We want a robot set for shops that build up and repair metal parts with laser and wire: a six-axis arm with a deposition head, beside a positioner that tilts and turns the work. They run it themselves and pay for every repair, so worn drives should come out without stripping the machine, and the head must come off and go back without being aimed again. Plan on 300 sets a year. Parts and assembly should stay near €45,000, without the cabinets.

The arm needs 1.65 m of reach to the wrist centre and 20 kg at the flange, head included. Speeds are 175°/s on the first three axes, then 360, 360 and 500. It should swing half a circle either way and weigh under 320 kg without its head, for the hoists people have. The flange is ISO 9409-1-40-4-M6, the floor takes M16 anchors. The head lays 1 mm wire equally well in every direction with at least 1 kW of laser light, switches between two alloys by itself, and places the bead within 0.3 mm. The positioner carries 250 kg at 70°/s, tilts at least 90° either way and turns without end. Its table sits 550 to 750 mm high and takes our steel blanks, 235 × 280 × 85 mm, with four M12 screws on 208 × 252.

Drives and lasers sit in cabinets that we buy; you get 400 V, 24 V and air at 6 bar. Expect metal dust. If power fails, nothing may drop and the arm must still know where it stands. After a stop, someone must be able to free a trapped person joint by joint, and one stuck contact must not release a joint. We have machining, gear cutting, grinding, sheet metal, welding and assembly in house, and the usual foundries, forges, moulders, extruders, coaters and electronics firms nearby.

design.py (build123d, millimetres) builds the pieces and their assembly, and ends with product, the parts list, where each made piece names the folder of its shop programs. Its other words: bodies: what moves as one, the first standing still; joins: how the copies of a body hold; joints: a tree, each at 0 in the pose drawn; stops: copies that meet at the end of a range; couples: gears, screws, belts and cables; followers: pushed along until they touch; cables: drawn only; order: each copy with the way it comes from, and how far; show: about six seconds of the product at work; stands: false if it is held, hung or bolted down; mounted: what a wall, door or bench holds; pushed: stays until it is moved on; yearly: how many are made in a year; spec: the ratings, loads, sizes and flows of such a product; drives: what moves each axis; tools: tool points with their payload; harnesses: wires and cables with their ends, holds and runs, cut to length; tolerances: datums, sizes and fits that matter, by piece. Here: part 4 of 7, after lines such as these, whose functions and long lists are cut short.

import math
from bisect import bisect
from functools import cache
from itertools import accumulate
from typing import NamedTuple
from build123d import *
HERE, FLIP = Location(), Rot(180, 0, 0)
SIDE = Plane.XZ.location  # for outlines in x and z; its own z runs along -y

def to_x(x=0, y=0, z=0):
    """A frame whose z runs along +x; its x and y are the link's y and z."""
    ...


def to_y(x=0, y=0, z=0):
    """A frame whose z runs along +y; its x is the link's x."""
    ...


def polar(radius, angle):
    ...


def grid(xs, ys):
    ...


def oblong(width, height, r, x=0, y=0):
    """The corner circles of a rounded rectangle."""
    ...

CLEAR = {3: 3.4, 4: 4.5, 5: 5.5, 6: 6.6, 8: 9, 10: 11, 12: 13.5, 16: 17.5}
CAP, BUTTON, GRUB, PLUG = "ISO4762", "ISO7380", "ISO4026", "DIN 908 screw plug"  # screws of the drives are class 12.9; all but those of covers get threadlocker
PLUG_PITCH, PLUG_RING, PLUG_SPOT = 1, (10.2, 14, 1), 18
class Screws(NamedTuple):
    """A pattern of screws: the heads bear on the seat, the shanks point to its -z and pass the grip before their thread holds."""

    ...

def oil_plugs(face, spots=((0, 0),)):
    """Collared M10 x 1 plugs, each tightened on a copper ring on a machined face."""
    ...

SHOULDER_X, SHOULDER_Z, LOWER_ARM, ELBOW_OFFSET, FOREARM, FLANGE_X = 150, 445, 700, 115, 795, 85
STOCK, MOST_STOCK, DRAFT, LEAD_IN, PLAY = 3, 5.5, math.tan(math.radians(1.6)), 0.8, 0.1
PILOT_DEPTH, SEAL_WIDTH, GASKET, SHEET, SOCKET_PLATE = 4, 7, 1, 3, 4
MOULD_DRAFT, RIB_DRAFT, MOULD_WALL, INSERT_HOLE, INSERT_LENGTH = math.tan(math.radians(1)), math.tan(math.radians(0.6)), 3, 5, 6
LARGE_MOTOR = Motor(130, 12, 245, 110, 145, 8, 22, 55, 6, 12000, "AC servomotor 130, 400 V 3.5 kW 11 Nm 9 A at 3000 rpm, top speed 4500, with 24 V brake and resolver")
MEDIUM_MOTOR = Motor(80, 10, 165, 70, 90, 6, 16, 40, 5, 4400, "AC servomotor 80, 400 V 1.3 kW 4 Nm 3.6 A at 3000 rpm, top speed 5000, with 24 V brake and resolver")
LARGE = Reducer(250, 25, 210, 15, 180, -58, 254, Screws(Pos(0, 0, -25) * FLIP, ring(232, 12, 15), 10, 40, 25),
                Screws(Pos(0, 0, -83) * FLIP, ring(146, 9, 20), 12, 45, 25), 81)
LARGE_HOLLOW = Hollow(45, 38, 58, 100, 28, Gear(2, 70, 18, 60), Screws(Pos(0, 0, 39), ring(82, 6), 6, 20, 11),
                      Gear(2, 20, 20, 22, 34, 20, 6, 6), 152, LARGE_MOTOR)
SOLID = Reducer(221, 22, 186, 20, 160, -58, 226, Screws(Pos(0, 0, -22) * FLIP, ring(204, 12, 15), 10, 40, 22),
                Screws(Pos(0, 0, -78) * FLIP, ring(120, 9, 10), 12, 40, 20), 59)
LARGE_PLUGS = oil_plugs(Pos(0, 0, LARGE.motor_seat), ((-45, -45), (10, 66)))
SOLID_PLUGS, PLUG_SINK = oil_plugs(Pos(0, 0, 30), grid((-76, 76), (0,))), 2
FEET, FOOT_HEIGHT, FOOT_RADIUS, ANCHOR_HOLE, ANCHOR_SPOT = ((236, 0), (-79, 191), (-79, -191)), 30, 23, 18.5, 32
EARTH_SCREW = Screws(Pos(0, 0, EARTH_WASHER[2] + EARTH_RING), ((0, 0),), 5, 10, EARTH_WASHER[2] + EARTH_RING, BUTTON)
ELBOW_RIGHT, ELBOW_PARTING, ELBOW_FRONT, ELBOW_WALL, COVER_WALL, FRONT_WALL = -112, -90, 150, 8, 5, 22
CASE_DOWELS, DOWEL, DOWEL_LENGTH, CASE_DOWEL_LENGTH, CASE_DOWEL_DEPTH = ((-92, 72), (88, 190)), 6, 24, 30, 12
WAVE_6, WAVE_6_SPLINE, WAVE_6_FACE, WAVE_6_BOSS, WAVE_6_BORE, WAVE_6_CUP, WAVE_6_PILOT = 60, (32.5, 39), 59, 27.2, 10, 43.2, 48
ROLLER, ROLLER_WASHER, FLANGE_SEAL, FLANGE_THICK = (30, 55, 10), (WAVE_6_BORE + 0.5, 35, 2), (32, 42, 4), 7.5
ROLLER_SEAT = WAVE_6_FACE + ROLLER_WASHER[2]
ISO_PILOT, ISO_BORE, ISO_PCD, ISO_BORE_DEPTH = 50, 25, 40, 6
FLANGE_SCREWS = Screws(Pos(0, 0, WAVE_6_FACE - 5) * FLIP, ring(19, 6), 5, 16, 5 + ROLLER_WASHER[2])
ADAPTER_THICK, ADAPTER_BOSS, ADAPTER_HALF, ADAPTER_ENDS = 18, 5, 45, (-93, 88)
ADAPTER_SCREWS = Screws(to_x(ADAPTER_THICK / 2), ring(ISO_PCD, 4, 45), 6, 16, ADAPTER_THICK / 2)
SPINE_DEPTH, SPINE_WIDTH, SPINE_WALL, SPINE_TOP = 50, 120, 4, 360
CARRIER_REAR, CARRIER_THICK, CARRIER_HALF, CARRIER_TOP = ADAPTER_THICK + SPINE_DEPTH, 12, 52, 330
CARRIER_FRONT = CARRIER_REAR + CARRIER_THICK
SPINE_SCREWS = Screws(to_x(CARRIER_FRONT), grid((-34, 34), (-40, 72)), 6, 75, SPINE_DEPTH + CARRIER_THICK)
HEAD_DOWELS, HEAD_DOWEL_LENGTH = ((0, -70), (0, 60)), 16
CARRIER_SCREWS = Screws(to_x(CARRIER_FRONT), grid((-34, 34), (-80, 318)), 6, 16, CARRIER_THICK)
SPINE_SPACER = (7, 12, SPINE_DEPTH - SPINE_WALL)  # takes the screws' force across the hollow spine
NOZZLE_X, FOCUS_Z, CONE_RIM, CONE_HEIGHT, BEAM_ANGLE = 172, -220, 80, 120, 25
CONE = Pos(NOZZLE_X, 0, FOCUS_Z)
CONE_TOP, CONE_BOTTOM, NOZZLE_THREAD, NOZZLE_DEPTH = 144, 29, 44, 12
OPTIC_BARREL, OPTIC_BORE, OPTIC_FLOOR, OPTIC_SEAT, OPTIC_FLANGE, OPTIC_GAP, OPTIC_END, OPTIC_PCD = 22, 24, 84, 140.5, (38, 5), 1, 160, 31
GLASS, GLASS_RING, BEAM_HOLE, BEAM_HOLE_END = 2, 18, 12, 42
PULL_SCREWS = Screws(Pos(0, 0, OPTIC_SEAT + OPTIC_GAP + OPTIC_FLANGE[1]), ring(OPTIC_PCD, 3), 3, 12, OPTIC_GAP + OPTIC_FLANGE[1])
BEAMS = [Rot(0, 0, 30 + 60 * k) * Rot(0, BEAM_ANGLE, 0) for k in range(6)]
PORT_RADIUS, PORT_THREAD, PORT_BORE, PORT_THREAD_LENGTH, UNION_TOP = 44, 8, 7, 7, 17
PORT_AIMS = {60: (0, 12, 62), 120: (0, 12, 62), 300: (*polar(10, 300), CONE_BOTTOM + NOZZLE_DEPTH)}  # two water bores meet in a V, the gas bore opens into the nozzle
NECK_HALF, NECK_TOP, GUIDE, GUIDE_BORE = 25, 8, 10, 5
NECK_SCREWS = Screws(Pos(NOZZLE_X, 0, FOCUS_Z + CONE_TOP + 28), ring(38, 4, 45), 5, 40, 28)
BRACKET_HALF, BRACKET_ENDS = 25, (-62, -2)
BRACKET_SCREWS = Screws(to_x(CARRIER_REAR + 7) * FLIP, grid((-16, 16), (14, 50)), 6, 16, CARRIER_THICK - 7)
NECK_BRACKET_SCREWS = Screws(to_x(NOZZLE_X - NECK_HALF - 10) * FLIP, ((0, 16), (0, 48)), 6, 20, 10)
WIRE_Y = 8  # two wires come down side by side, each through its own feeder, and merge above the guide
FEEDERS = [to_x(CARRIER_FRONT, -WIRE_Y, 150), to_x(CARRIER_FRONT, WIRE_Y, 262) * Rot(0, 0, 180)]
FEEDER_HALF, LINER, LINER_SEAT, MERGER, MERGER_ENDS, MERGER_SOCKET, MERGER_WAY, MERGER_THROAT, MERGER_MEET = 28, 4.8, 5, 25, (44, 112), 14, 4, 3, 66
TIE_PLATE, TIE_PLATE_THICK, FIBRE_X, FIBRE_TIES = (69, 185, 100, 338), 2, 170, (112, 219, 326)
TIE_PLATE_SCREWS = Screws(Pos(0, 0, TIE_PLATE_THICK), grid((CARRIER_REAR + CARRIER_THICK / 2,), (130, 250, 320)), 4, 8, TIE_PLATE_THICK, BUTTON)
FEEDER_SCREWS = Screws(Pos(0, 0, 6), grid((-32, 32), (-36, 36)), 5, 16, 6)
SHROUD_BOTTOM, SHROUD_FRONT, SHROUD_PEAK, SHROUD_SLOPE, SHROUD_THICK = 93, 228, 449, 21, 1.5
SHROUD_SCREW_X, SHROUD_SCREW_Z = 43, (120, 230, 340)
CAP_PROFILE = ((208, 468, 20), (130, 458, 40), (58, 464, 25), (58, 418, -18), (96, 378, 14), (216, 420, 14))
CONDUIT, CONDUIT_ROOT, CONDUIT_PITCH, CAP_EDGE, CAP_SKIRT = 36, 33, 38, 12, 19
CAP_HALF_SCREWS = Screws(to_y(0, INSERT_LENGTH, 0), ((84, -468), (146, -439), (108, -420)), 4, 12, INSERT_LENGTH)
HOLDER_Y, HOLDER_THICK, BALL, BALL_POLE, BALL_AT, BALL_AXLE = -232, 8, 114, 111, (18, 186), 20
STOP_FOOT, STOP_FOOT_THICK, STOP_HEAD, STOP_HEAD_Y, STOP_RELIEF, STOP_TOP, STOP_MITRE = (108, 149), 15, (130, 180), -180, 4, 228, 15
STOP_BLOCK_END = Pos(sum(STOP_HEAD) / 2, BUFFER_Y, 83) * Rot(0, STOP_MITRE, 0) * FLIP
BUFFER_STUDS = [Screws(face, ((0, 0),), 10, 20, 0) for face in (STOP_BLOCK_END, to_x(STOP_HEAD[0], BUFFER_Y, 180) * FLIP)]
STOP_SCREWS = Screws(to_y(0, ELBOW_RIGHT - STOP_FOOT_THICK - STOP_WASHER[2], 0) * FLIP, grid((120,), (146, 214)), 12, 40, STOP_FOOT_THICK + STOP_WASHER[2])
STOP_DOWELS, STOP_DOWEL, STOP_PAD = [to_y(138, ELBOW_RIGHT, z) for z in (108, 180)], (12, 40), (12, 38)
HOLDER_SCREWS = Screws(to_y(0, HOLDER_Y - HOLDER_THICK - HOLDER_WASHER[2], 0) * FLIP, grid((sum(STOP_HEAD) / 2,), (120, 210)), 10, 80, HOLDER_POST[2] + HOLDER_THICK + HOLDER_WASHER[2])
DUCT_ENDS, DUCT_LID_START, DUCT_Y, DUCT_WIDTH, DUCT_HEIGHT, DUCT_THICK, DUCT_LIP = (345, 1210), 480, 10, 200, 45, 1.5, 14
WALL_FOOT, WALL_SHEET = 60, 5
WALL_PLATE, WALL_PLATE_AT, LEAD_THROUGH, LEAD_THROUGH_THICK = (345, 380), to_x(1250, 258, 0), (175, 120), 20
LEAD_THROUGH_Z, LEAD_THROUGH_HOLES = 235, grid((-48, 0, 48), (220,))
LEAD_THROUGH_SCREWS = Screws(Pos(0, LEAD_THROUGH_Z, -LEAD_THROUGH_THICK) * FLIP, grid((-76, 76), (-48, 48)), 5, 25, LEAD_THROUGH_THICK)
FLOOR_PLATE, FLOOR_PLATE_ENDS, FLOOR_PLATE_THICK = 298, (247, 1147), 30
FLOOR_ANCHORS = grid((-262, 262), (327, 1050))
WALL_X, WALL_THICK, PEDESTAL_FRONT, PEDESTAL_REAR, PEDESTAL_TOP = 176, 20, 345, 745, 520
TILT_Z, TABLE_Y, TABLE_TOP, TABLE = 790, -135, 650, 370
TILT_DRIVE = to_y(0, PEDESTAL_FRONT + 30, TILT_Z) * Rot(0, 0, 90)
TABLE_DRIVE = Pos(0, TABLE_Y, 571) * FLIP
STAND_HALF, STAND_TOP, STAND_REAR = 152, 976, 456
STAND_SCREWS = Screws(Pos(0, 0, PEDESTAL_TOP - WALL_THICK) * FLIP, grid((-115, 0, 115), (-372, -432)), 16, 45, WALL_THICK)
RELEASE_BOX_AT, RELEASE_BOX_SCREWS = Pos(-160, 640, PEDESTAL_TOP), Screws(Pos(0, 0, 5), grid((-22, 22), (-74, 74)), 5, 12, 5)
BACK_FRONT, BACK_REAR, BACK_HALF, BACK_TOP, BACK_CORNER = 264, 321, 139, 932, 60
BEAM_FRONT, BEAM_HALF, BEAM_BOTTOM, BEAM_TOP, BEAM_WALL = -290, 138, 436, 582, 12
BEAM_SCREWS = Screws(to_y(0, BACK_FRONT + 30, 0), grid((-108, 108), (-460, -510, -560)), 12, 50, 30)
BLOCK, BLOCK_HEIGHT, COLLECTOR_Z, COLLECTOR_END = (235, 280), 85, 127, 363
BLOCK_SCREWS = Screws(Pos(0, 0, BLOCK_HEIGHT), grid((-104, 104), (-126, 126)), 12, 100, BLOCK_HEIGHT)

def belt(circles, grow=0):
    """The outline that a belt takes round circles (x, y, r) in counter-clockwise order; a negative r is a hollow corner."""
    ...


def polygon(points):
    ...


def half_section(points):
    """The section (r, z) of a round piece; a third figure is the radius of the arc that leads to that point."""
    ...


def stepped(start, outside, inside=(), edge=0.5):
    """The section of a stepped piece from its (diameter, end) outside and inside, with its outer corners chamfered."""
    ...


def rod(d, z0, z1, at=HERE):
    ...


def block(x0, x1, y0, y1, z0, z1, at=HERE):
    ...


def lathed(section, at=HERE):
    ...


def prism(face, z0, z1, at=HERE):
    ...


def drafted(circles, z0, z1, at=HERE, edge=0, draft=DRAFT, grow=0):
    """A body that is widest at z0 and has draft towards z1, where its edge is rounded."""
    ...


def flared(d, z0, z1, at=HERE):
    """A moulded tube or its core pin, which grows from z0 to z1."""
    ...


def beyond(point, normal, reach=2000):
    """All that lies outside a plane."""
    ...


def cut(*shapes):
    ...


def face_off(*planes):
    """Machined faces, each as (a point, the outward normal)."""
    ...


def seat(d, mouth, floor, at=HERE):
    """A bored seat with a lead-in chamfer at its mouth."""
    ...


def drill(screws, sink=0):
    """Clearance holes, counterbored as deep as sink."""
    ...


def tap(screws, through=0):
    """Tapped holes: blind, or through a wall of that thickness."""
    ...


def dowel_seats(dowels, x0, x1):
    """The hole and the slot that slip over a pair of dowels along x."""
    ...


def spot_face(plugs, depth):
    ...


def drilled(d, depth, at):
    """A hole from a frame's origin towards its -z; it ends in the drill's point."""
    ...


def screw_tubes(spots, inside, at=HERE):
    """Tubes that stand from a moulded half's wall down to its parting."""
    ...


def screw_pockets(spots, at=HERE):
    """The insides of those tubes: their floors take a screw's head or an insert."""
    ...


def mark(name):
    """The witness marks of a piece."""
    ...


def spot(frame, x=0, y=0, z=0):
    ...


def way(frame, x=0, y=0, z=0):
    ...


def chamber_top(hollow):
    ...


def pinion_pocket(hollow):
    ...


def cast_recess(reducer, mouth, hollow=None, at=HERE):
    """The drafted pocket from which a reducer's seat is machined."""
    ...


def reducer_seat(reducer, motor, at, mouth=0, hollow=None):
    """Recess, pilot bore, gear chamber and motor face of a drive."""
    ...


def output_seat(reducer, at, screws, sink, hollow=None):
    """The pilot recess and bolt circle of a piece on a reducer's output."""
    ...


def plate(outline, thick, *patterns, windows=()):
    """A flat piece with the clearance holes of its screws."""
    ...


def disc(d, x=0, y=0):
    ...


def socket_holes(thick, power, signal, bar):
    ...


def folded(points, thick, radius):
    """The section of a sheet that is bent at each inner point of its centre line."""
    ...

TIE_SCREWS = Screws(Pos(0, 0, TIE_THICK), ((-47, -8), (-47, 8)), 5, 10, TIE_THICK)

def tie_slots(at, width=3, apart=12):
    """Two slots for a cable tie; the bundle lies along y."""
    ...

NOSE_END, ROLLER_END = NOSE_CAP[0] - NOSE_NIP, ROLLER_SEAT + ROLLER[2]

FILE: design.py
FLANGE_FACE, FLANGE_DOWEL = Pos(0, 0, FLANGE_X), (ISO_PCD / 2, 0)
FLANGE_THREADS = ADAPTER_SCREWS.at(FLANGE_FACE * to_x().inverse())


def flange_section(stock=0):
    """The bearing's seat and the seal's track are ground; the stock is on their diameters."""
    return stepped(WAVE_6_FACE - 3, [(WAVE_6_BORE - 0.04, ROLLER_SEAT), (ROLLER[0] + stock, ROLLER_END), (FLANGE_SEAL[0] + stock, FLANGE_X - FLANGE_THICK), (ISO_PILOT - 0.02, FLANGE_X)], edge=0.3)


def make_tool_flange():
    with BuildPart() as flange:
        revolve(half_section(flange_section()), Axis.Z)
        seat(ISO_BORE, FLANGE_X, FLANGE_X - ISO_BORE_DEPTH)
        tap(FLANGE_SCREWS)
        tap(FLANGE_THREADS, FLANGE_THICK)
        cut(rod(DOWEL, FLANGE_X - FLANGE_THICK, FLANGE_X, Pos(*FLANGE_DOWEL)))
        mark("Tool flange")
    return flange.part


ADAPTER_OUTLINE = oblong(2 * ADAPTER_HALF, ADAPTER_ENDS[1] - ADAPTER_ENDS[0], 6, 0, sum(ADAPTER_ENDS) / 2)
ADAPTER_DISC, ADAPTER_SPIGOT = 76, 5
SHROUD_CENTRE = SHROUD_FRONT - SPINE_WIDTH / 2 - SHROUD_THICK
SHROUD_TOP = Pos(SHROUD_FRONT, 0, SHROUD_PEAK) * Rot(0, -SHROUD_SLOPE, 0)
SHROUD_SIDES = [to_y(0, SPINE_WIDTH / 2 + SHROUD_THICK, 0), to_y(0, -SPINE_WIDTH / 2 - SHROUD_THICK, 0) * FLIP]
SHROUD_SCREWS = [Screws(side, tuple((SHROUD_SCREW_X, sign * z) for z in SHROUD_SCREW_Z), 4, 6, SHROUD_THICK, BUTTON) for side, sign in zip(SHROUD_SIDES, (-1, 1))]
CAP_SCREWS = [Screws(side, ((90, sign * 384), (150, sign * 407)), 4, 8, SHROUD_THICK, BUTTON) for side, sign in zip(SHROUD_SIDES, (-1, 1))]
CAP_SOCKETS = [Pos(NOZZLE_X, side * CONDUIT_PITCH, 465) * Rot(0, -55, 0) for side in (-1, 0, 1)]
# The conduits leave side by side through one throat. Two scalloped plates lie between ribs in it, and catch in their corrugations
CAP_THROAT = CAP_SOCKETS[1] * SIDE  # its y runs along the conduits
THROAT_WIDTH, THROAT_START, THROAT_END, THROAT_RIB, CAP_CLAMP_Z, CAP_CLAMP_THICK = 41, 6, 24, (2.6, 2.4), 15, 3
CAP_CLAMPS = [CAP_SOCKETS[1] * Pos(0, 0, CAP_CLAMP_Z) * Rot(0, 0, turn) for turn in (0, 180)]
CAP_INSERTS = [p * Pos(0, 0, -screws.grip) for screws in (*CAP_SCREWS, CAP_HALF_SCREWS) for p in screws.places]
CAP_POSTS, CAP_BOSS, GUIDE_ENDS = [(x, -y) for x, y in CAP_HALF_SCREWS.spots], (10, 7), (FOCUS_Z + 40, MERGER_ENDS[0] + MERGER_SOCKET)
GUIDE_SCREW = Screws(to_x(NOZZLE_X + GUIDE / 2 + 20, 0, -10), ((0, 0),), 5, 20, GUIDE / 2 + 20 - NECK_HALF, GRUB)
CONE_SECTION = [(NOZZLE_THREAD / 2, CONE_BOTTOM), (26, CONE_BOTTOM), (CONE_RIM, CONE_HEIGHT - 2, 330), (CONE_RIM, CONE_HEIGHT),
                (CONE_RIM - (CONE_TOP - CONE_HEIGHT) / math.tan(math.radians(BEAM_ANGLE)), CONE_TOP), (0, CONE_TOP), (0, CONE_BOTTOM + NOZZLE_DEPTH), (NOZZLE_THREAD / 2, CONE_BOTTOM + NOZZLE_DEPTH)]
NOZZLE_SECTION = [(6, 7), (8, 7), (25.5, CONE_BOTTOM - 1), (25.5, CONE_BOTTOM), (NOZZLE_THREAD / 2, CONE_BOTTOM), (NOZZLE_THREAD / 2, CONE_BOTTOM + 6), (20, CONE_BOTTOM + 6), (20, CONE_BOTTOM - 2)]
PORT_Z = CONE_HEIGHT + (CONE_RIM - PORT_RADIUS) * math.tan(math.radians(BEAM_ANGLE))
PORT_WAYS = [(Vector(*polar(PORT_RADIUS, angle), PORT_Z), Vector(aim)) for angle, aim in PORT_AIMS.items()]
PORTS, PORT_DEPTHS = [Plane(mouth, z_dir=mouth - aim).location for mouth, aim in PORT_WAYS], [round((mouth - aim).length) + 2 for mouth, aim in PORT_WAYS]
MERGER_SCREW = Screws(to_x(GUIDE / 2 + 8, 0, MERGER_ENDS[0] + MERGER_SOCKET / 2), ((0, 0),), 4, 8, GUIDE / 2 + 8 - MERGER / 2, GRUB)
MERGER_SEATS = [Pos(0, side * WIRE_Y, MERGER_ENDS[1]) for side in (-1, 1)]
MERGER_WAYS = [Plane(mouth, z_dir=mouth - Vector(0, 0, MERGER_MEET)).location for mouth in (Vector(0, side * (WIRE_Y + 0.5), MERGER_ENDS[1]) for side in (-1, 1))]
MERGER_WAY_DEPTH, MERGER_THROAT_DEPTH, MERGER_MOUTH = MERGER_ENDS[1] - MERGER_MEET + 1, MERGER_MEET - MERGER_ENDS[0] + 1, Pos(0, 0, MERGER_ENDS[0]) * FLIP
LINER_START, LINER_END, LINER_FOOT = GUIDE_ENDS[0] + 6, GUIDE_ENDS[1] + 1.5, MERGER_ENDS[1] - LINER_SEAT  # the guide's liner lies between the contact tip and the merger's throat
LINERS = [feeder.position.Z - FEEDER_HALF + LINER_SEAT - 0.2 - LINER_FOOT for feeder in FEEDERS]
TIE_PLATES = [Pos(0, y) * SIDE for y in (-CARRIER_HALF, CARRIER_HALF + TIE_PLATE_THICK)]
TIE_PLATE_SIDES = [TIE_PLATE_SCREWS.at(TIE_PLATES[0]), TIE_PLATE_SCREWS._replace(seat=to_y(0, CARRIER_HALF + TIE_PLATE_THICK), spots=tuple((x, -z) for x, z in TIE_PLATE_SCREWS.spots))]


def make_head_adapter():
    with BuildPart() as adapter:
        add(prism(belt(ADAPTER_OUTLINE), ADAPTER_BOSS, ADAPTER_THICK, to_x()))
        add([rod(ADAPTER_DISC, 0, ADAPTER_BOSS, to_x()), rod(ISO_BORE - 0.04, -ADAPTER_SPIGOT, 0, to_x())])
        drill(ADAPTER_SCREWS, ADAPTER_THICK - ADAPTER_SCREWS.grip)
        tap(SPINE_SCREWS, ADAPTER_THICK - ADAPTER_BOSS)
        cut(*(rod(DOWEL, 0, ADAPTER_THICK, to_x(0, *p)) for p in (FLANGE_DOWEL, *HEAD_DOWELS)))
    return adapter.part


def make_head_spine():
    with BuildPart() as spine:
        with BuildSketch(Plane((ADAPTER_THICK + SPINE_DEPTH / 2, 0, ADAPTER_ENDS[0]))):
            RectangleRounded(SPINE_DEPTH, SPINE_WIDTH, SPINE_WALL + 1)
            RectangleRounded(SPINE_DEPTH - 2 * SPINE_WALL, SPINE_WIDTH - 2 * SPINE_WALL, 1, mode=Mode.SUBTRACT)
        extrude(amount=SPINE_TOP - ADAPTER_ENDS[0])
        drill(SPINE_SCREWS)
        cut(*(rod(SPINE_SPACER[1] + 0.2, -CARRIER_THICK - SPINE_WALL, 0, p) for p in SPINE_SCREWS.places))
        dowel_seats(HEAD_DOWELS, ADAPTER_THICK, ADAPTER_THICK + SPINE_WALL)
        for screws in (*SHROUD_SCREWS, CARRIER_SCREWS):
            tap(screws, SPINE_WALL)
    return spine.part


CARRIER_OUTLINE = oblong(2 * CARRIER_HALF, CARRIER_TOP - ADAPTER_ENDS[0], 5, 0, (CARRIER_TOP + ADAPTER_ENDS[0]) / 2)
CARRIER_WINDOW = oblong(42, 290, 14, 0, 160)  # saves weight


def make_head_carrier():
    with BuildPart() as carrier:
        add(prism(belt(CARRIER_OUTLINE), CARRIER_REAR, CARRIER_FRONT, to_x()))
        cut(prism(belt(CARRIER_WINDOW), CARRIER_REAR, CARRIER_FRONT, to_x()))
        drill(SPINE_SCREWS)
        drill(CARRIER_SCREWS)
        drill(BRACKET_SCREWS, 7)
        for feeder, edge in zip(FEEDERS, TIE_PLATE_SIDES):
            tap(FEEDER_SCREWS.at(feeder), CARRIER_THICK)
            tap(edge)
    return carrier.part


def make_tie_plate():
    """Fibres and hoses are tied to it, so that no pull on a conduit reaches their ends."""
    x0, x1, z0, z1 = TIE_PLATE
    with BuildPart() as tie_plate:
        plate(belt(oblong(x1 - x0, z1 - z0, 4, (x0 + x1) / 2, (z0 + z1) / 2)), TIE_PLATE_THICK, TIE_PLATE_SCREWS, windows=[belt(oblong(56, 170, 12, 122, (z0 + z1) / 2))])
        for z in FIBRE_TIES:
            tie_slots(Pos(FIBRE_X, z))
    return tie_plate.part


BRACKET_WAIST = (102, 118, 6)


def make_head_bracket():
    low, high = BRACKET_ENDS
    with BuildPart() as bracket:
        add(block(CARRIER_FRONT, NOZZLE_X - NECK_HALF, -BRACKET_HALF, BRACKET_HALF, low, high))
        cut(*(block(*BRACKET_WAIST[:2], y, y + BRACKET_WAIST[2], low, high) for y in (-BRACKET_HALF, BRACKET_HALF - BRACKET_WAIST[2])))
        tap(BRACKET_SCREWS)
        drill(NECK_BRACKET_SCREWS, NOZZLE_X - CARRIER_FRONT)
    return bracket.part


NECK_OUTLINE = oblong(2 * NECK_HALF, 2 * NECK_HALF, 4, NOZZLE_X)


def make_head_neck():
    with BuildPart() as neck:
        add(prism(belt(NECK_OUTLINE), FOCUS_Z + CONE_TOP, NECK_TOP))
        cut(rod(GUIDE + PLAY, FOCUS_Z, NECK_TOP, Pos(NOZZLE_X, 0)))
        drill(NECK_SCREWS, NECK_TOP - FOCUS_Z)
        tap(NECK_BRACKET_SCREWS)
        tap(GUIDE_SCREW, NECK_HALF - 2)
    return neck.part


def make_head_cone():
    with BuildPart() as cone:
        revolve(half_section(CONE_SECTION), Axis.Z)
        cut(rod(GUIDE + PLAY, 0, CONE_TOP))
        for beam in BEAMS:
            cut(rod(OPTIC_FLANGE[0] + 2, OPTIC_SEAT, OPTIC_END, beam), rod(OPTIC_BORE, OPTIC_FLOOR, OPTIC_SEAT, beam), rod(BEAM_HOLE, BEAM_HOLE_END, OPTIC_FLOOR, beam))
            tap(PULL_SCREWS.at(beam))
        for port, depth in zip(PORTS, PORT_DEPTHS):
            cut(lathed([(0, -depth - 0.3 * PORT_BORE), (PORT_BORE / 2, -depth), (PORT_BORE / 2, 2), (0, 2)], port), rod(PORT_THREAD, -PORT_THREAD_LENGTH - 2, 2, port))
        tap(NECK_SCREWS.at(CONE.inverse()))
    return cone.part


def make_nozzle():
    with BuildPart() as nozzle:
        revolve(half_section(NOZZLE_SECTION), Axis.Z)
    return nozzle.part


def make_wire_guide():
    with BuildPart() as guide:
        revolve(half_section(stepped(GUIDE_ENDS[0], [(GUIDE, GUIDE_ENDS[1])], [(6, GUIDE_ENDS[0] + 8), (GUIDE_BORE, GUIDE_ENDS[1])], 0)), Axis.Z)
    return guide.part


def make_wire_merger():
    with BuildPart() as merger:
        revolve(half_section(stepped(MERGER_ENDS[0], [(MERGER, MERGER_ENDS[1])], edge=0)), Axis.Z)
        cut(drilled(GUIDE + PLAY, MERGER_SOCKET, MERGER_MOUTH), drilled(MERGER_THROAT, MERGER_THROAT_DEPTH, MERGER_MOUTH), *(drilled(GUIDE_BORE, LINER_SEAT, at) for at in MERGER_SEATS))
        cut(*(drilled(MERGER_WAY, MERGER_WAY_DEPTH, at) for at in MERGER_WAYS))
        tap(MERGER_SCREW, MERGER / 2 - 2)
    return merger.part


def shroud_plan(grow=0, rear=ADAPTER_THICK):
    half = SPINE_WIDTH / 2 + grow
    return polygon([(rear, -half), (SHROUD_CENTRE, -half), (SHROUD_CENTRE, half), (rear, half)]).fuse(disc(2 * half, SHROUD_CENTRE)).clean().face()


def above_shroud(z):
    return block(-400, 100, -100, 100, z, 300, SHROUD_TOP)


def make_head_shroud():
    with BuildPart() as shroud:
        add(prism(shroud_plan(SHROUD_THICK), SHROUD_BOTTOM, SHROUD_PEAK))
        cut(prism(shroud_plan(), SHROUD_BOTTOM, SHROUD_PEAK), above_shroud(0))
        for screws in SHROUD_SCREWS + CAP_SCREWS:
            drill(screws)
    return shroud.part


def make_insert():
    with BuildPart() as insert:
        revolve(half_section(stepped(-INSERT_LENGTH, [(INSERT_HOLE, 0)], [(4, 0)], 0)), Axis.Z)
    return insert.part


def cap_shape(wall=0):
    """Half of the cap's hood, and of its tail, which closes the shroud's top behind it; with a wall, the room in them."""
    half, slope = SPINE_WIDTH / 2 - wall, math.radians(SHROUD_SLOPE)
    tail = [(x, SHROUD_PEAK - (SHROUD_FRONT - x) * math.tan(slope) - 2 / math.cos(slope), 5) for x in (120, ADAPTER_THICK + 5.5)]
    with BuildPart() as shape:
        add(drafted(CAP_PROFILE, 0, half, SIDE, CAP_EDGE - wall, MOULD_DRAFT, -wall))
        add(drafted([*tail, *((x, SPINE_TOP - 20, r) for x, _, r in tail[::-1])], 0, half, SIDE, draft=MOULD_DRAFT, grow=-wall))
        if not wall:
            add(drafted(throat_outline(MOULD_WALL, THROAT_START - MOULD_WALL, THROAT_END), 0, half, CAP_THROAT, 1.5, MOULD_DRAFT))
        add(prism(shroud_plan(-wall), 300, 600, Pos(-0.5, 0)), mode=Mode.INTERSECT)
    return shape.part


def throat_outline(wall, start, end):
    return oblong(THROAT_WIDTH + 2 * wall, end - start, 2 + wall / 2, 0, (start + end) / 2)


@cache
def cap_outside():
    return cap_shape().cut(beyond(spot(SHROUD_TOP, z=-CAP_SKIRT), way(SHROUD_TOP, 0, -MOULD_DRAFT, -1)), beyond((0, 0, SPINE_TOP + 1), (0, -MOULD_DRAFT, -1)))


def cap_pockets():
    """What is moulded from outside: the screws' tubes, and the holes for the inserts that hold the cap in the shroud."""
    return [*screw_pockets(CAP_POSTS, SIDE), *(rod(INSERT_HOLE, -SHROUD_THICK - CAP_BOSS[1], 0, p) for p in CAP_SCREWS[1].places)]


@cache
def make_head_cap():
    """The right half; it is closed round the conduits with the cover, and the two slip into the shroud."""
    inside = SPINE_WIDTH / 2 - MOULD_WALL
    with BuildPart() as cap:
        add(cap_outside())
        cut(cap_shape(MOULD_WALL).cut(drafted(throat_outline(MOULD_WALL - 0.2, THROAT_START + 3, 130), inside, 0, CAP_THROAT, draft=RIB_DRAFT)))
        cut(drafted(throat_outline(0, THROAT_START, 130), 0, inside, CAP_THROAT, draft=RIB_DRAFT))
        for side, z in grid((-1, 1), (CAP_CLAMP_Z - PLAY - THROAT_RIB[0] / 2, CAP_CLAMP_Z + CAP_CLAMP_THICK + PLAY + THROAT_RIB[0] / 2)):
            add(drafted(oblong(2 * THROAT_RIB[1], THROAT_RIB[0], 0.8, side * THROAT_WIDTH / 2, z), inside, 0, CAP_THROAT, draft=RIB_DRAFT))
        screw_tubes(CAP_POSTS, block(0, 300, 300, 600, 0, inside, SIDE), SIDE)
        add([flared(CAP_BOSS[0], -CAP_BOSS[1], -MOULD_WALL, p * Pos(0, 0, -SHROUD_THICK)) for p in CAP_SCREWS[1].places])
        cut(*cap_pockets())
    return cap.part


def make_cap_cover():
    """The left half."""
    return make_head_cap().mirror(Plane.XZ)


def make_cap_clamp():
    half, width = SPINE_WIDTH / 2 - MOULD_WALL - PLAY, THROAT_WIDTH / 2 - RIB_DRAFT * SPINE_WIDTH / 2 - PLAY
    with BuildPart() as clamp:
        plate(polygon([(0, -half), (width, -half), (width, half), (0, half)]), CAP_CLAMP_THICK, windows=[disc(CONDUIT_ROOT, 0, side * CONDUIT_PITCH) for side in (-1, 0, 1)])
    return clamp.part


# ---- Conduit holder ----
# The conduits run through the ball side by side, over a saddle that keeps the fibres' bend wide, and slide there when the wrist draws slack from the floor.
# Their hanging weight takes the slack back, and turns the ball on its axle until its mouths face them
BALL_PLAY, BALL_TURN, BALL_SWING, BALL_HUB, BALL_WASHER = 0.5, 132, 60, (26, 20), (8.4, 24, 2)
AXLE_HALF, BALL_BORE = BALL_POLE + BALL_PLAY, BALL_AXLE + 0.3
BALL_CENTRE = to_y(BALL_AT[0], HOLDER_Y - HOLDER_THICK - AXLE_HALF, BALL_AT[1]) * Rot(0, 0, BALL_TURN)  # its x runs along the conduits
BALL_HALVES = [BALL_CENTRE, BALL_CENTRE * Rot(0, 180, 0)]
SADDLE, SADDLE_TOP, WAY_ROOF, WAY_HEIGHT, WAY_HALF, WAY_WALL = 160, 24, 300, 40, 58, 1.8  # the roof's wider radius flares both mouths
AXLE_SCREWS = [Screws(Pos(0, 0, AXLE_HALF + HOLDER_THICK), ((0, 0),), 8, 25, HOLDER_THICK), Screws(FLIP * Pos(0, 0, AXLE_HALF + BALL_WASHER[2]), ((0, 0),), 8, 20, BALL_WASHER[2])]
BALL_SCREWS = Screws(Pos(0, 0, INSERT_LENGTH), grid((-48, 48), (-80,)), 4, 12, INSERT_LENGTH)
HOLDER_OUTLINE = ((*HOLDER_SCREWS.spots[0], 16), (*HOLDER_SCREWS.spots[1], 16), (*BALL_AT, 28))


def make_holder_arm():
    with BuildPart() as arm:
        plate(belt(HOLDER_OUTLINE), HOLDER_THICK, HOLDER_SCREWS, windows=[disc(CLEAR[AXLE_SCREWS[0].d], *BALL_AT)])
    return arm.part


STOP_OUTLINE = [*((x, STOP_BLOCK_END.position.Z + (STOP_BLOCK_END.position.X - x) * math.tan(math.radians(STOP_MITRE))) for x in (STOP_FOOT[0], STOP_HEAD[1])),
                (STOP_HEAD[1], STOP_TOP), (STOP_FOOT[0], STOP_TOP)]


def make_stop_block():
    """Its head overhangs the gear case."""
    with BuildPart() as stop:
        add(prism(polygon(STOP_OUTLINE), -ELBOW_RIGHT, -STOP_HEAD_Y, SIDE))
        cut(block(STOP_FOOT[0], STOP_HEAD[0], STOP_HEAD_Y, ELBOW_RIGHT - STOP_FOOT_THICK, 0, STOP_TOP), block(STOP_FOOT[1], STOP_HEAD[1], ELBOW_RIGHT - STOP_RELIEF, ELBOW_RIGHT, 0, STOP_TOP))
        drill(STOP_SCREWS)
        cut(*(rod(STOP_DOWEL[0], -STOP_DOWEL[1] / 2 - 1, 0, at) for at in STOP_DOWELS))
        for screws in (HOLDER_SCREWS, *BUFFER_STUDS):
            tap(screws)
    return stop.part


@cache
def make_spacer(bore, outside, length):
    with BuildPart() as spacer:
        revolve(half_section(stepped(0, [(outside, length)], [(bore, length)], 0)), Axis.Z)
    return spacer.part


def ball_dome(wall=0):
    radius, pole = BALL - wall, BALL_POLE - wall
    return lathed([(0, 0), (radius, 0), (math.sqrt(radius ** 2 - pole ** 2), pole, radius), (0, pole)])


def conduit_way(height, wall=0):
    """Half of the way between saddle and roof; with a wall, also the two ribs that line it, which thicken towards the shell."""
    lean = RIB_DRAFT * height * (1 if wall else -1)
    under = lambda radius, top, out: lathed([(0, 0), (radius + out * wall, 0), (radius + out * (wall + lean), height), (0, height)], Pos(0, top - radius) * Rot(0, 0, -90))
    return under(WAY_ROOF, SADDLE_TOP + WAY_HEIGHT, 1).cut(under(SADDLE, SADDLE_TOP, -1)) & block(-2 * BALL, 2 * BALL, -BALL, BALL, 0, height)


def make_ball_half():
    with BuildPart() as half:
        add(ball_dome())
        cut(ball_dome(MOULD_WALL).cut(conduit_way(BALL, WAY_WALL).cut(conduit_way(BALL)), flared(BALL_HUB[0], BALL_POLE - BALL_HUB[1], BALL_POLE)))
        cut(conduit_way(WAY_HALF), flared(BALL_BORE, BALL_POLE, BALL_POLE - BALL_HUB[1]))
        screw_tubes(BALL_SCREWS.spots, ball_dome(MOULD_WALL / 2))
        cut(*screw_pockets(BALL_SCREWS.spots))
    return half.part


def make_ball_axle():
    with BuildPart() as axle:
        Cylinder(BALL_AXLE / 2, 2 * AXLE_HALF)
        for screws in AXLE_SCREWS:
            tap(screws)
    return axle.part


# ---- Floor duct ----
def channel(width, height):
    return ((-width / 2, height), (-width / 2, DUCT_THICK / 2), (width / 2, DUCT_THICK / 2), (width / 2, height))


DUCT_LINE, DUCT_LID_LINE = channel(DUCT_WIDTH, DUCT_HEIGHT), channel(DUCT_WIDTH + 2 * DUCT_THICK + 4, DUCT_LIP)


def make_duct(line, length):
    with BuildPart() as duct:
        add(prism(folded(line, DUCT_THICK, DUCT_THICK), 0, length, to_x()))
    return duct.part


WALL_LINE = ((WALL_PLATE[1], WALL_SHEET / 2), (WALL_SHEET / 2, WALL_SHEET / 2), (WALL_SHEET / 2, WALL_FOOT))


def conduit_holes():
    return [disc(CONDUIT + 1, *p) for p in LEAD_THROUGH_HOLES]


def make_wall_plate():
    with BuildPart() as wall_plate:
        add(prism(folded(WALL_LINE, WALL_SHEET, WALL_SHEET), -WALL_PLATE[0] / 2, WALL_PLATE[0] / 2, to_x()))
        cut(*(prism(hole, 0, WALL_SHEET) for hole in conduit_holes()))
        tap(LEAD_THROUGH_SCREWS, WALL_SHEET)
    return wall_plate.part


def make_lead_through():
    with BuildPart() as frame:
        add(prism(belt(oblong(*LEAD_THROUGH, 6, 0, LEAD_THROUGH_Z)), -LEAD_THROUGH_THICK, 0))
        cut(*(prism(hole, -LEAD_THROUGH_THICK, 0) for hole in conduit_holes()))
        drill(LEAD_THROUGH_SCREWS)
    return frame.part


# ---- Positioner: pedestal ----
PEDESTAL_INSIDE = (FLOOR_PLATE_THICK, PEDESTAL_TOP - WALL_THICK)
SIDE_WALL = ((PEDESTAL_FRONT - 25, PEDESTAL_INSIDE[0]), (PEDESTAL_REAR - 10, PEDESTAL_INSIDE[0]), (PEDESTAL_REAR - 10, PEDESTAL_INSIDE[1]), (PEDESTAL_FRONT + 10, PEDESTAL_INSIDE[1]))


def make_floor_plate():
    front, rear = FLOOR_PLATE_ENDS
    with BuildPart() as floor:
        plate(belt(oblong(2 * FLOOR_PLATE, rear - front, 10, 0, (front + rear) / 2)), FLOOR_PLATE_THICK)
        cut(*(rod(ANCHOR_HOLE, 0, FLOOR_PLATE_THICK, Pos(x, y)) for x, y in FLOOR_ANCHORS))
    return floor.part


def make_side_wall():
    with BuildPart() as wall:
        extrude(polygon(SIDE_WALL), amount=WALL_THICK)
    return wall.part


def make_rear_wall():
    with BuildPart() as wall:
        add(block(-WALL_X, WALL_X, *PEDESTAL_INSIDE, 0, WALL_THICK))
    return wall.part


def make_pedestal_top():
    with BuildPart() as top:
        add(prism(belt(oblong(2 * WALL_X + 2 * WALL_THICK + 20, PEDESTAL_REAR - PEDESTAL_FRONT, 10, 0, (PEDESTAL_REAR + PEDESTAL_FRONT) / 2)), PEDESTAL_TOP - WALL_THICK, PEDESTAL_TOP))
        drill(STAND_SCREWS)
        tap(RELEASE_BOX_SCREWS.at(RELEASE_BOX_AT))
    return top.part


def make_release_box():
    """Its cable leaves through the gland at the rear."""
    with BuildPart() as box:
        extrude(belt(oblong(70, 164, 6)), amount=5)
        add([prism(belt(oblong(66, 130, 6)), 5, 60), rod(16, 50, 84, to_y(0, 0, 32)), *(rod(28, 50, 70, Pos(0, y)) for y in (-40, 0, 40))])
        drill(RELEASE_BOX_SCREWS)
    return box.part


# ---- Positioner: tilt stand and cradle ----
STAND_OUTLINE = ((STAND_HALF - 12, PEDESTAL_TOP + 12 - MOST_STOCK, 12), (STAND_HALF - 24, STAND_TOP - 24, 24), (24 - STAND_HALF, STAND_TOP - 24, 24), (12 - STAND_HALF, PEDESTAL_TOP + 12 - MOST_STOCK, 12))
STAND_RECESS, STAND_WALL = 12, 36
STAND_POCKET = oblong(2 * STAND_HALF - 40, STAND_TOP - 580, 24, 0, (STAND_TOP + 540) / 2)
STAND_STOPPERS = Screws(to_y(0, PEDESTAL_FRONT + STAND_RECESS, 590) * FLIP, grid((-90, 0, 90), (0,)), 8, 10, 0, GRUB)  # they seal the holes by which the casting is clamped
STAND_FACE = to_y(0, PEDESTAL_FRONT, 0) * FLIP
STAND_PLUGS = Screws(STAND_FACE, ((-62, 958), (62, 958), (-132, 882), (132, 882)), 10, 8, 0, PLUG)  # they blank off blind holes for fittings
STAND_SIDE = Pos(STAND_HALF, PEDESTAL_FRONT - STOCK) * Rot(0, 0, math.degrees(math.atan(DRAFT))) * to_x()
STAND_SPARES = [Screws(STAND_FACE, ((0, 943),), 12, 16, 0), Screws(STAND_SIDE, grid((26,), (700, 870)), 12, 16, 0)]  # they keep the threads for a gauge and a bracket clean
STAND_EARS, EAR_GROOVE = [((side * 120, 962, 33), (side * 128, 922, 23)) for side in (-1, 1)], (5, 3)
# The oil runs from the reducer's bore into the pinion's pocket, and by a slot at its lowest point to the drain in the front face
TILT_DRAIN, TILT_DRAIN_WAY = oil_plugs(TILT_DRIVE * Pos(140, 0, PEDESTAL_FRONT - TILT_DRIVE.position.Y) * FLIP), 64
SUMP_SLOT, SUMP_SLOT_ENDS, SUMP_HOLE, SUMP_HOLE_X = 12, (108, 136), 10, 100
BACK_OUTLINE = tuple((side * x, z, 12) for side in (1, -1) for x, z in ((BACK_HALF - 12, BEAM_BOTTOM + 12), (BACK_HALF - 12, BACK_TOP - BACK_CORNER - 5), (BACK_HALF - BACK_CORNER - 5, BACK_TOP - 12))[::side])
BACK_POCKET = ((55, 490, 25), (70, 858, 32), (-70, 858, 32), (-55, 490, 25))
BACK_COVER = tuple((x, max(z, BEAM_TOP + 12), r - 2) for x, z, r in BACK_OUTLINE)
BACK_COVER_SCREWS = Screws(to_y(0, BACK_FRONT - SHEET, 0) * FLIP, (*grid((-76, 76), (910,)), *grid((-124, 124), (852, 620))), 5, 12, SHEET, BUTTON)
BEAM_LENGTH, BEAM_CENTRE, BEAM_END_WALL, TURRET = BACK_FRONT - BEAM_FRONT, (BACK_FRONT + BEAM_FRONT) / 2, 32, 128
TURRET_TOP = TABLE_DRIVE.position.Z + 46
BEAM_FACE = to_y(0, BEAM_FRONT, 510) * FLIP
FRONT_COVER, FRONT_WINDOW, BEAM_WINDOW = (262, 134), (160, 56), (110, 70)
FRONT_COVER_SCREWS = Screws(Pos(0, 0, SHEET), grid((-97, 97), (-44, 54)), 6, 12, SHEET)

BELLY_SCREWS = Screws(Pos(0, 0, BEAM_BOTTOM - SHEET) * FLIP, grid((-127, 127), (-240, 15, 270)), 5, 12, SHEET, BUTTON)
PAN, PAN_DEPTH, PAN_Y, PAN_THICK = (216, 260), 104, -85, 2
TABLE_THICK, TURN_FLOOR = 25, SOLID_PLUGS.seat.position.Z - SOLID_PLUGS.grip - SOLID.pilot_length - 1
TABLE_SCREWS = Screws(Pos(0, 0, TABLE_DRIVE.position.Z - TABLE_TOP + 12.5) * FLIP, SOLID.output_screws.spots, 12, 25, TABLE_TOP - 12.5 - TABLE_DRIVE.position.Z + SOLID.output_face)
STAND_TIE, BEAM_TIE = TILT_DRIVE * Pos(0, 0, LARGE.motor_seat), Pos(0, 90, TABLE_DRIVE.position.Z - SOLID.motor_seat + 30) * FLIP
BEAM_TIE_BOSS = oblong(16, 42, 6, TIE_SCREWS.spots[0][0])  # thin enough for the deck to feed it
STAND_EARTH, WORK = STAND_TIE * Pos(-30, 55), Pos(0, TABLE_Y, TABLE_TOP)
# A plate on a gasket shuts the stand's rear pocket, and carries the sockets and the earth bar. The hood over its window carries no wire, and draws off backward
STAND_BACK = to_y(0, STAND_REAR) * Rot(0, 0, 180)  # its y is the height
STAND_PLATE, STAND_WINDOW, HOOD_FACE = oblong(296, 440, 22, 0, 751), oblong(212, 234, 12, 0, 745), STAND_BACK * Pos(0, 0, GASKET + SOCKET_PLATE)
STAND_PLATE_SCREWS = Screws(Pos(0, 0, GASKET + SOCKET_PLATE), (*grid((-140, 140), (600, 750, 900)), *grid((-60, 60), (545, 964))), 5, 12, GASKET + SOCKET_PLATE, BUTTON)
STAND_SOCKETS, STAND_BAR, STAND_INLET = [Pos(x, 583) for x in (55, -65)], Pos(0, 876), Pos(-25, 583)
HOOD_HALF, HOOD_ENDS, HOOD_THICK, HOOD_LENGTH, HOOD_CORNER = 111, (624, 899), 2, 260, 30
HOOD_LINE = tuple((side * x, z) for side in (-1, 1) for x, z in ((HOOD_HALF, HOOD_ENDS[0]), (HOOD_HALF, HOOD_ENDS[1] - HOOD_CORNER), (HOOD_HALF - HOOD_CORNER, HOOD_ENDS[1]))[::-side])
HOOD_FLANGE, HOOD_ROOT = oblong(264, 312, 12, 0, 764), Pos(0, 0, GASKET + SOCKET_PLATE)
HOOD_MOUTH = tuple((x - math.copysign(7, x), z + (7 if z == HOOD_ENDS[0] else -7), 4) for x, z in HOOD_LINE[::-1])
HOOD_SCREWS = Screws(HOOD_ROOT, (*grid((-123, 123), (620, 765, 908)), (-20, 615), (0, 911)), 5, 10, GASKET + SOCKET_PLATE, BUTTON)


@cache
def tilt_stand_casting():
    front, rear = PEDESTAL_FRONT - STOCK, STAND_REAR + STOCK
    with BuildPart() as stand:
        add(drafted(STAND_OUTLINE, -front, -rear, SIDE, 4))
        for ear in STAND_EARS:
            add(drafted(ear, -front, -front - 60, SIDE, 8))
        pocket = drafted(STAND_POCKET, -rear, -PEDESTAL_FRONT - STAND_WALL, SIDE, 6)
        cut(pocket.cut(drafted(((0, 0, 92), (146, -56, 17), (146, 56, 17)), 0, LARGE.motor_seat + STOCK + 1, TILT_DRIVE), drafted(oblong(320, 280, 60, 0, TILT_Z), -PEDESTAL_FRONT, -PEDESTAL_FRONT - 62, SIDE, 6)))
        cut(drafted(oblong(240, 52, 16, 0, 590), -front, -PEDESTAL_FRONT - STAND_RECESS, SIDE, 4))
        cut(cast_recess(LARGE, front - TILT_DRIVE.position.Y, LARGE_HOLLOW, TILT_DRIVE))
    return stand.part


def make_tilt_stand():
    with BuildPart() as stand:
        add(tilt_stand_casting())
        face_off(((0, PEDESTAL_FRONT, 0), (0, -1, 0)), ((0, STAND_REAR, 0), (0, 1, 0)), ((0, 0, PEDESTAL_TOP), (0, 0, -1)))
        reducer_seat(LARGE, LARGE_MOTOR, TILT_DRIVE, PEDESTAL_FRONT - TILT_DRIVE.position.Y, LARGE_HOLLOW)
        tap(STAND_STOPPERS, STAND_WALL - STAND_RECESS)
        for screws in (STAND_SCREWS, STAND_PLUGS, *STAND_SPARES, STAND_PLATE_SCREWS.at(STAND_BACK)):
            tap(screws)
        tap(LARGE_PLUGS.at(TILT_DRIVE), LARGE.motor_seat - chamber_top(LARGE_HOLLOW))
        tap(TIE_SCREWS.at(STAND_TIE))
        tap(EARTH_SCREW.at(STAND_EARTH))
        floor = pinion_pocket(LARGE_HOLLOW)[1]
        cut(prism(belt([(x, 0, SUMP_SLOT / 2) for x in SUMP_SLOT_ENDS]), floor, LARGE.motor_seat, TILT_DRIVE), rod(SUMP_HOLE, 0, floor, TILT_DRIVE * Pos(SUMP_HOLE_X, 0)))
        tap(TILT_DRAIN)
        cut(rod(TILT_DRAIN.d - PLUG_PITCH, -TILT_DRAIN_WAY, 0, TILT_DRAIN.seat))
        cut(*(prism(belt(ear, EAR_GROOVE[0]).cut(belt(ear)).face(), -EAR_GROOVE[1], 0, STAND_FACE) for ear in STAND_EARS))
        mark("Tilt stand")
    return stand.part


def make_frame_plate(outline, thick, screws, window):
    """A gasket or a flange."""
    with BuildPart() as frame:
        plate(belt(outline), thick, screws, windows=[belt(window)])
    return frame.part


def make_stand_plate():
    face = Pos(0, 0, SOCKET_PLATE)
    with BuildPart() as cover:
        plate(belt(STAND_PLATE), SOCKET_PLATE, STAND_PLATE_SCREWS, windows=[belt(STAND_WINDOW)])
        socket_holes(SOCKET_PLATE, *(face * at for at in (*STAND_SOCKETS, STAND_BAR)))
        tap(HOOD_SCREWS.at(face), SOCKET_PLATE)
        cut(rod(INLET_THREAD, 0, SOCKET_PLATE, STAND_INLET))
    return cover.part


def make_motor_hood():
    with BuildPart() as hood:
        add(prism(folded(HOOD_LINE, HOOD_THICK, HOOD_THICK), 0, HOOD_LENGTH))
    return hood.part


def make_hood_floor():
    with BuildPart() as floor:
        Box(2 * HOOD_HALF + HOOD_THICK, HOOD_LENGTH, HOOD_THICK, align=(Align.CENTER, Align.MIN, Align.MIN))
    return floor.part


def make_hood_end():
    with BuildPart() as end:
        extrude(polygon([(x + math.copysign(HOOD_THICK / 2, x), z + (-HOOD_THICK if z == HOOD_ENDS[0] else HOOD_THICK / 2)) for x, z in HOOD_LINE]), amount=HOOD_THICK, dir=(0, 0, 1))
    return end.part


@cache
def cradle_back_casting():
    floor = TILT_DRIVE.position.Y + LARGE.output_screws.seat.position.Z - 2
    with BuildPart() as back:
        add(drafted(BACK_OUTLINE, STOCK - BACK_FRONT, 3 - BACK_REAR, SIDE, 6))
        add(lathed([(0, -70), (106, -70), (104, LARGE.output_face + PILOT_DEPTH + STOCK), (0, LARGE.output_face + PILOT_DEPTH + STOCK)], TILT_DRIVE))
        cut(drafted(BACK_POCKET, STOCK - BACK_FRONT, -floor, SIDE, 5))
    return back.part


def make_cradle_back():
    with BuildPart() as back:
        add(cradle_back_casting())
        face_off(((0, BACK_FRONT, 0), (0, -1, 0)), ((0, BACK_REAR, 0), (0, 1, 0)))
        output_seat(LARGE, TILT_DRIVE, LARGE.output_screws, 3, LARGE_HOLLOW)
        drill(BEAM_SCREWS, BACK_REAR - BACK_FRONT)
        tap(BACK_COVER_SCREWS)
        mark("Cradle back")
    return back.part


def make_back_cover():
    with BuildPart() as cover:
        plate(belt(BACK_COVER), SHEET, BACK_COVER_SCREWS)
    return cover.part


@cache
def cradle_beam_casting():
    bottom, motor_face = BEAM_BOTTOM - STOCK, TABLE_DRIVE.position.Z - SOLID.motor_seat - STOCK
    with BuildPart() as beam:
        add(drafted(oblong(2 * BEAM_HALF + 2, BEAM_LENGTH + 2 * MOST_STOCK, 8, 0, BEAM_CENTRE), bottom, BEAM_TOP, edge=6))
        add(drafted(oblong(2 * TURRET, 2 * TURRET, 22, 0, TABLE_Y), BEAM_TOP - 10, TURRET_TOP, edge=5))
        pocket = drafted(oblong(2 * BEAM_HALF - 40, BEAM_LENGTH - 18 - BEAM_END_WALL, 14, 0, BEAM_CENTRE + 9 - BEAM_END_WALL / 2), bottom, BEAM_TOP - BEAM_WALL, edge=8)
        pocket = pocket.cut(drafted(oblong(260, 280, 20, 0, TABLE_Y - 20), BEAM_TOP, motor_face + 30), drafted(oblong(104, 104, 20, 0, TABLE_Y), BEAM_TOP, motor_face))
        pocket = pocket.cut(drafted(BEAM_TIE_BOSS, -40, STOCK, BEAM_TIE))
        cut(pocket.cut(*(drafted(oblong(60, 60, 14, side * 122, BACK_FRONT - 30), BEAM_TOP, bottom) for side in (-1, 1))))
        cut(cast_recess(SOLID, TABLE_DRIVE.position.Z - TURRET_TOP, at=TABLE_DRIVE))
    return beam.part


def make_cradle_beam():
    with BuildPart() as beam:
        add(cradle_beam_casting())
        face_off(((0, BEAM_FRONT, 0), (0, -1, 0)), ((0, BACK_FRONT, 0), (0, 1, 0)), ((0, 0, BEAM_BOTTOM), (0, 0, -1)))
        cut(block(-60, 60, -60, 60, SOLID.motor_seat, SOLID.motor_seat + 5, TABLE_DRIVE))
        reducer_seat(SOLID, MEDIUM_MOTOR, TABLE_DRIVE, TABLE_DRIVE.position.Z - TURRET_TOP)
        cut(prism(belt(oblong(*FRONT_WINDOW, 14, 0, -8)), -24, 0, BEAM_FACE), prism(belt(oblong(*BEAM_WINDOW, 14)), -BEAM_END_WALL - 6, 0, to_y(0, BACK_FRONT, 510)))
        tap(BEAM_SCREWS)
        tap(FRONT_COVER_SCREWS.at(BEAM_FACE))
        tap(BELLY_SCREWS)
        spot_face(SOLID_PLUGS.at(TABLE_DRIVE), PLUG_SINK)
        tap(SOLID_PLUGS.at(TABLE_DRIVE), TURN_FLOOR)
        cut(block(-65, -29, -24, 24, 0, 5, BEAM_TIE))
        tap(TIE_SCREWS.at(BEAM_TIE))
        mark("Cradle beam")
    return beam.part


def make_front_cover():
    with BuildPart() as cover:
        plate(belt(oblong(*FRONT_COVER, 12)), SHEET, FRONT_COVER_SCREWS)
    return cover.part


def make_belly_plate():
    with BuildPart() as belly:
        plate(belt(oblong(2 * BEAM_HALF - 2, BEAM_LENGTH - 4, 8, 0, -BEAM_CENTRE)), SHEET, BELLY_SCREWS, windows=[belt(oblong(PAN[0] - 16, PAN[1] - 16, 10, 0, -PAN_Y))])
    return belly.part


PAN_CHAMFER = 22
PAN_LINE = tuple((side * x, z) for side in (-1, 1) for x, z in ((PAN[0] / 2, 0), (PAN[0] / 2, PAN_CHAMFER - PAN_DEPTH), (PAN[0] / 2 - PAN_CHAMFER, -PAN_DEPTH))[::-side])
PAN_PORTS, PAN_PORT, PAN_THREAD, PILOT_PORTS, PILOT_HOLE = ((-46, -46), (22, -27)), 16, 12, grid((-28, -13, 2), (-18,)), 13
# The two hose unions clamp a block behind the pan's front. Air comes through the tilt axis to the first, and the blue hose, which a fixture's valve can be put into,
# bridges to the second
AIR_BLOCK, AIR_BLOCK_AT, PORT_DEPTH, GALLERY_Y, GALLERY_Z = (104, 50, 25), (-10, -32), 15, -21, -13
GALLERY_MOUTH = to_x(AIR_BLOCK_AT[0] + AIR_BLOCK[0] / 2, GALLERY_Y, GALLERY_Z)
GALLERY_PLUG, GALLERY_LENGTH = Screws(GALLERY_MOUTH, ((0, 0),), 8, 8, 0, GRUB), GALLERY_MOUTH.position.X - PILOT_PORTS[0][0]
KNEE, KNEE_MOUTH, KNEE_SWIVELS = Pos(0, 0, 16) * Rot(0, 45, 0), 18, (-85, -10)
SUPPLY_PORT, INLET_THREAD, INLET_DEPTH, COUPLER = Pos(*PAN_PORTS[0], -AIR_BLOCK[2]) * FLIP, 12, 20, (14, 38)
PAN_AT = Pos(0, PAN_Y, BEAM_BOTTOM - SHEET)


def make_motor_pan():
    with BuildPart() as pan:
        add(prism(folded(PAN_LINE, PAN_THICK, PAN_THICK), -PAN[1] / 2, PAN[1] / 2, SIDE))
    return pan.part


def make_pan_end(front=False):
    with BuildPart() as end:
        extrude(polygon([(x + math.copysign(1, x), z - (z < 0)) for x, z in PAN_LINE]), amount=SHEET)
        if front:
            cut(*(rod(d, 0, SHEET, Pos(x, z)) for d, ports in ((PAN_PORT + 0.5, PAN_PORTS), (PILOT_HOLE, PILOT_PORTS)) for x, z in ports))
    return end.part


def make_air_block():
    with BuildPart() as air_block:
        with Locations(AIR_BLOCK_AT):
            Box(*AIR_BLOCK, align=(Align.CENTER, Align.CENTER, Align.MAX))
        for d, length, ports in ((PAN_PORT, PAN_THREAD - SHEET, PAN_PORTS), (PORT_THREAD, PORT_THREAD_LENGTH, PILOT_PORTS)):
            cut(*(drilled(d - 1, PORT_DEPTH, Pos(*p)) for p in ports), *(rod(d, -length - 2, 0, Pos(*p)) for p in ports))
        cut(rod(PORT_THREAD, PORT_DEPTH - AIR_BLOCK[2], 0, SUPPLY_PORT), drilled(GALLERY_PLUG.d - GALLERY_PLUG.pitch, GALLERY_LENGTH, GALLERY_MOUTH))
        tap(GALLERY_PLUG)
    return air_block.part


def make_hose_union():
    """Its knee swivels on the screwed-in body."""
    with BuildPart() as union:
        revolve(half_section(stepped(-PAN_THREAD, [(PAN_PORT, 0), (22, 7), (16, KNEE.position.Z)])), Axis.Z)
        add([Pos(KNEE.position) * Solid.make_sphere(9.5), rod(17, 0, KNEE_MOUTH, KNEE)])
        cut(rod(7, -PAN_THREAD, KNEE.position.Z), rod(6.8, 0, KNEE_MOUTH, KNEE))
    return union.part


def make_air_inlet():
    with BuildPart() as union:
        revolve(half_section(stepped(-INLET_DEPTH, [(INLET_THREAD - 1.5, -SOCKET_PLATE), (INLET_THREAD, 0), (17, 5), (12, 14)], [(4, 14)])), Axis.Z)
    return union.part


def make_coupler():
    """It stays shut until a fixture's nipple is pushed into it."""
    d, length = COUPLER
    with BuildPart() as coupler:
        revolve(half_section(stepped(-length, [(d, 14 - length), (d - 2, -12), (d - 4, 0)], [(5, 12 - length), (0, 0)])), Axis.Z)
    return coupler.part


def make_table():
    with BuildPart() as table:
        revolve(half_section(stepped(-TABLE_THICK, [(TABLE, 0)], edge=2)), Axis.Z)
        output_seat(SOLID, WORK.inverse() * TABLE_DRIVE, TABLE_SCREWS, 13)
        tap(BLOCK_SCREWS, TABLE_THICK)
        mark("Table")
    return table.part


def make_build_plate():
    with BuildPart() as build_plate:
        add(block(-BLOCK[0] / 2, BLOCK[0] / 2, -BLOCK[1] / 2, BLOCK[1] / 2, 0, BLOCK_HEIGHT))
        drill(BLOCK_SCREWS)
    return build_plate.part
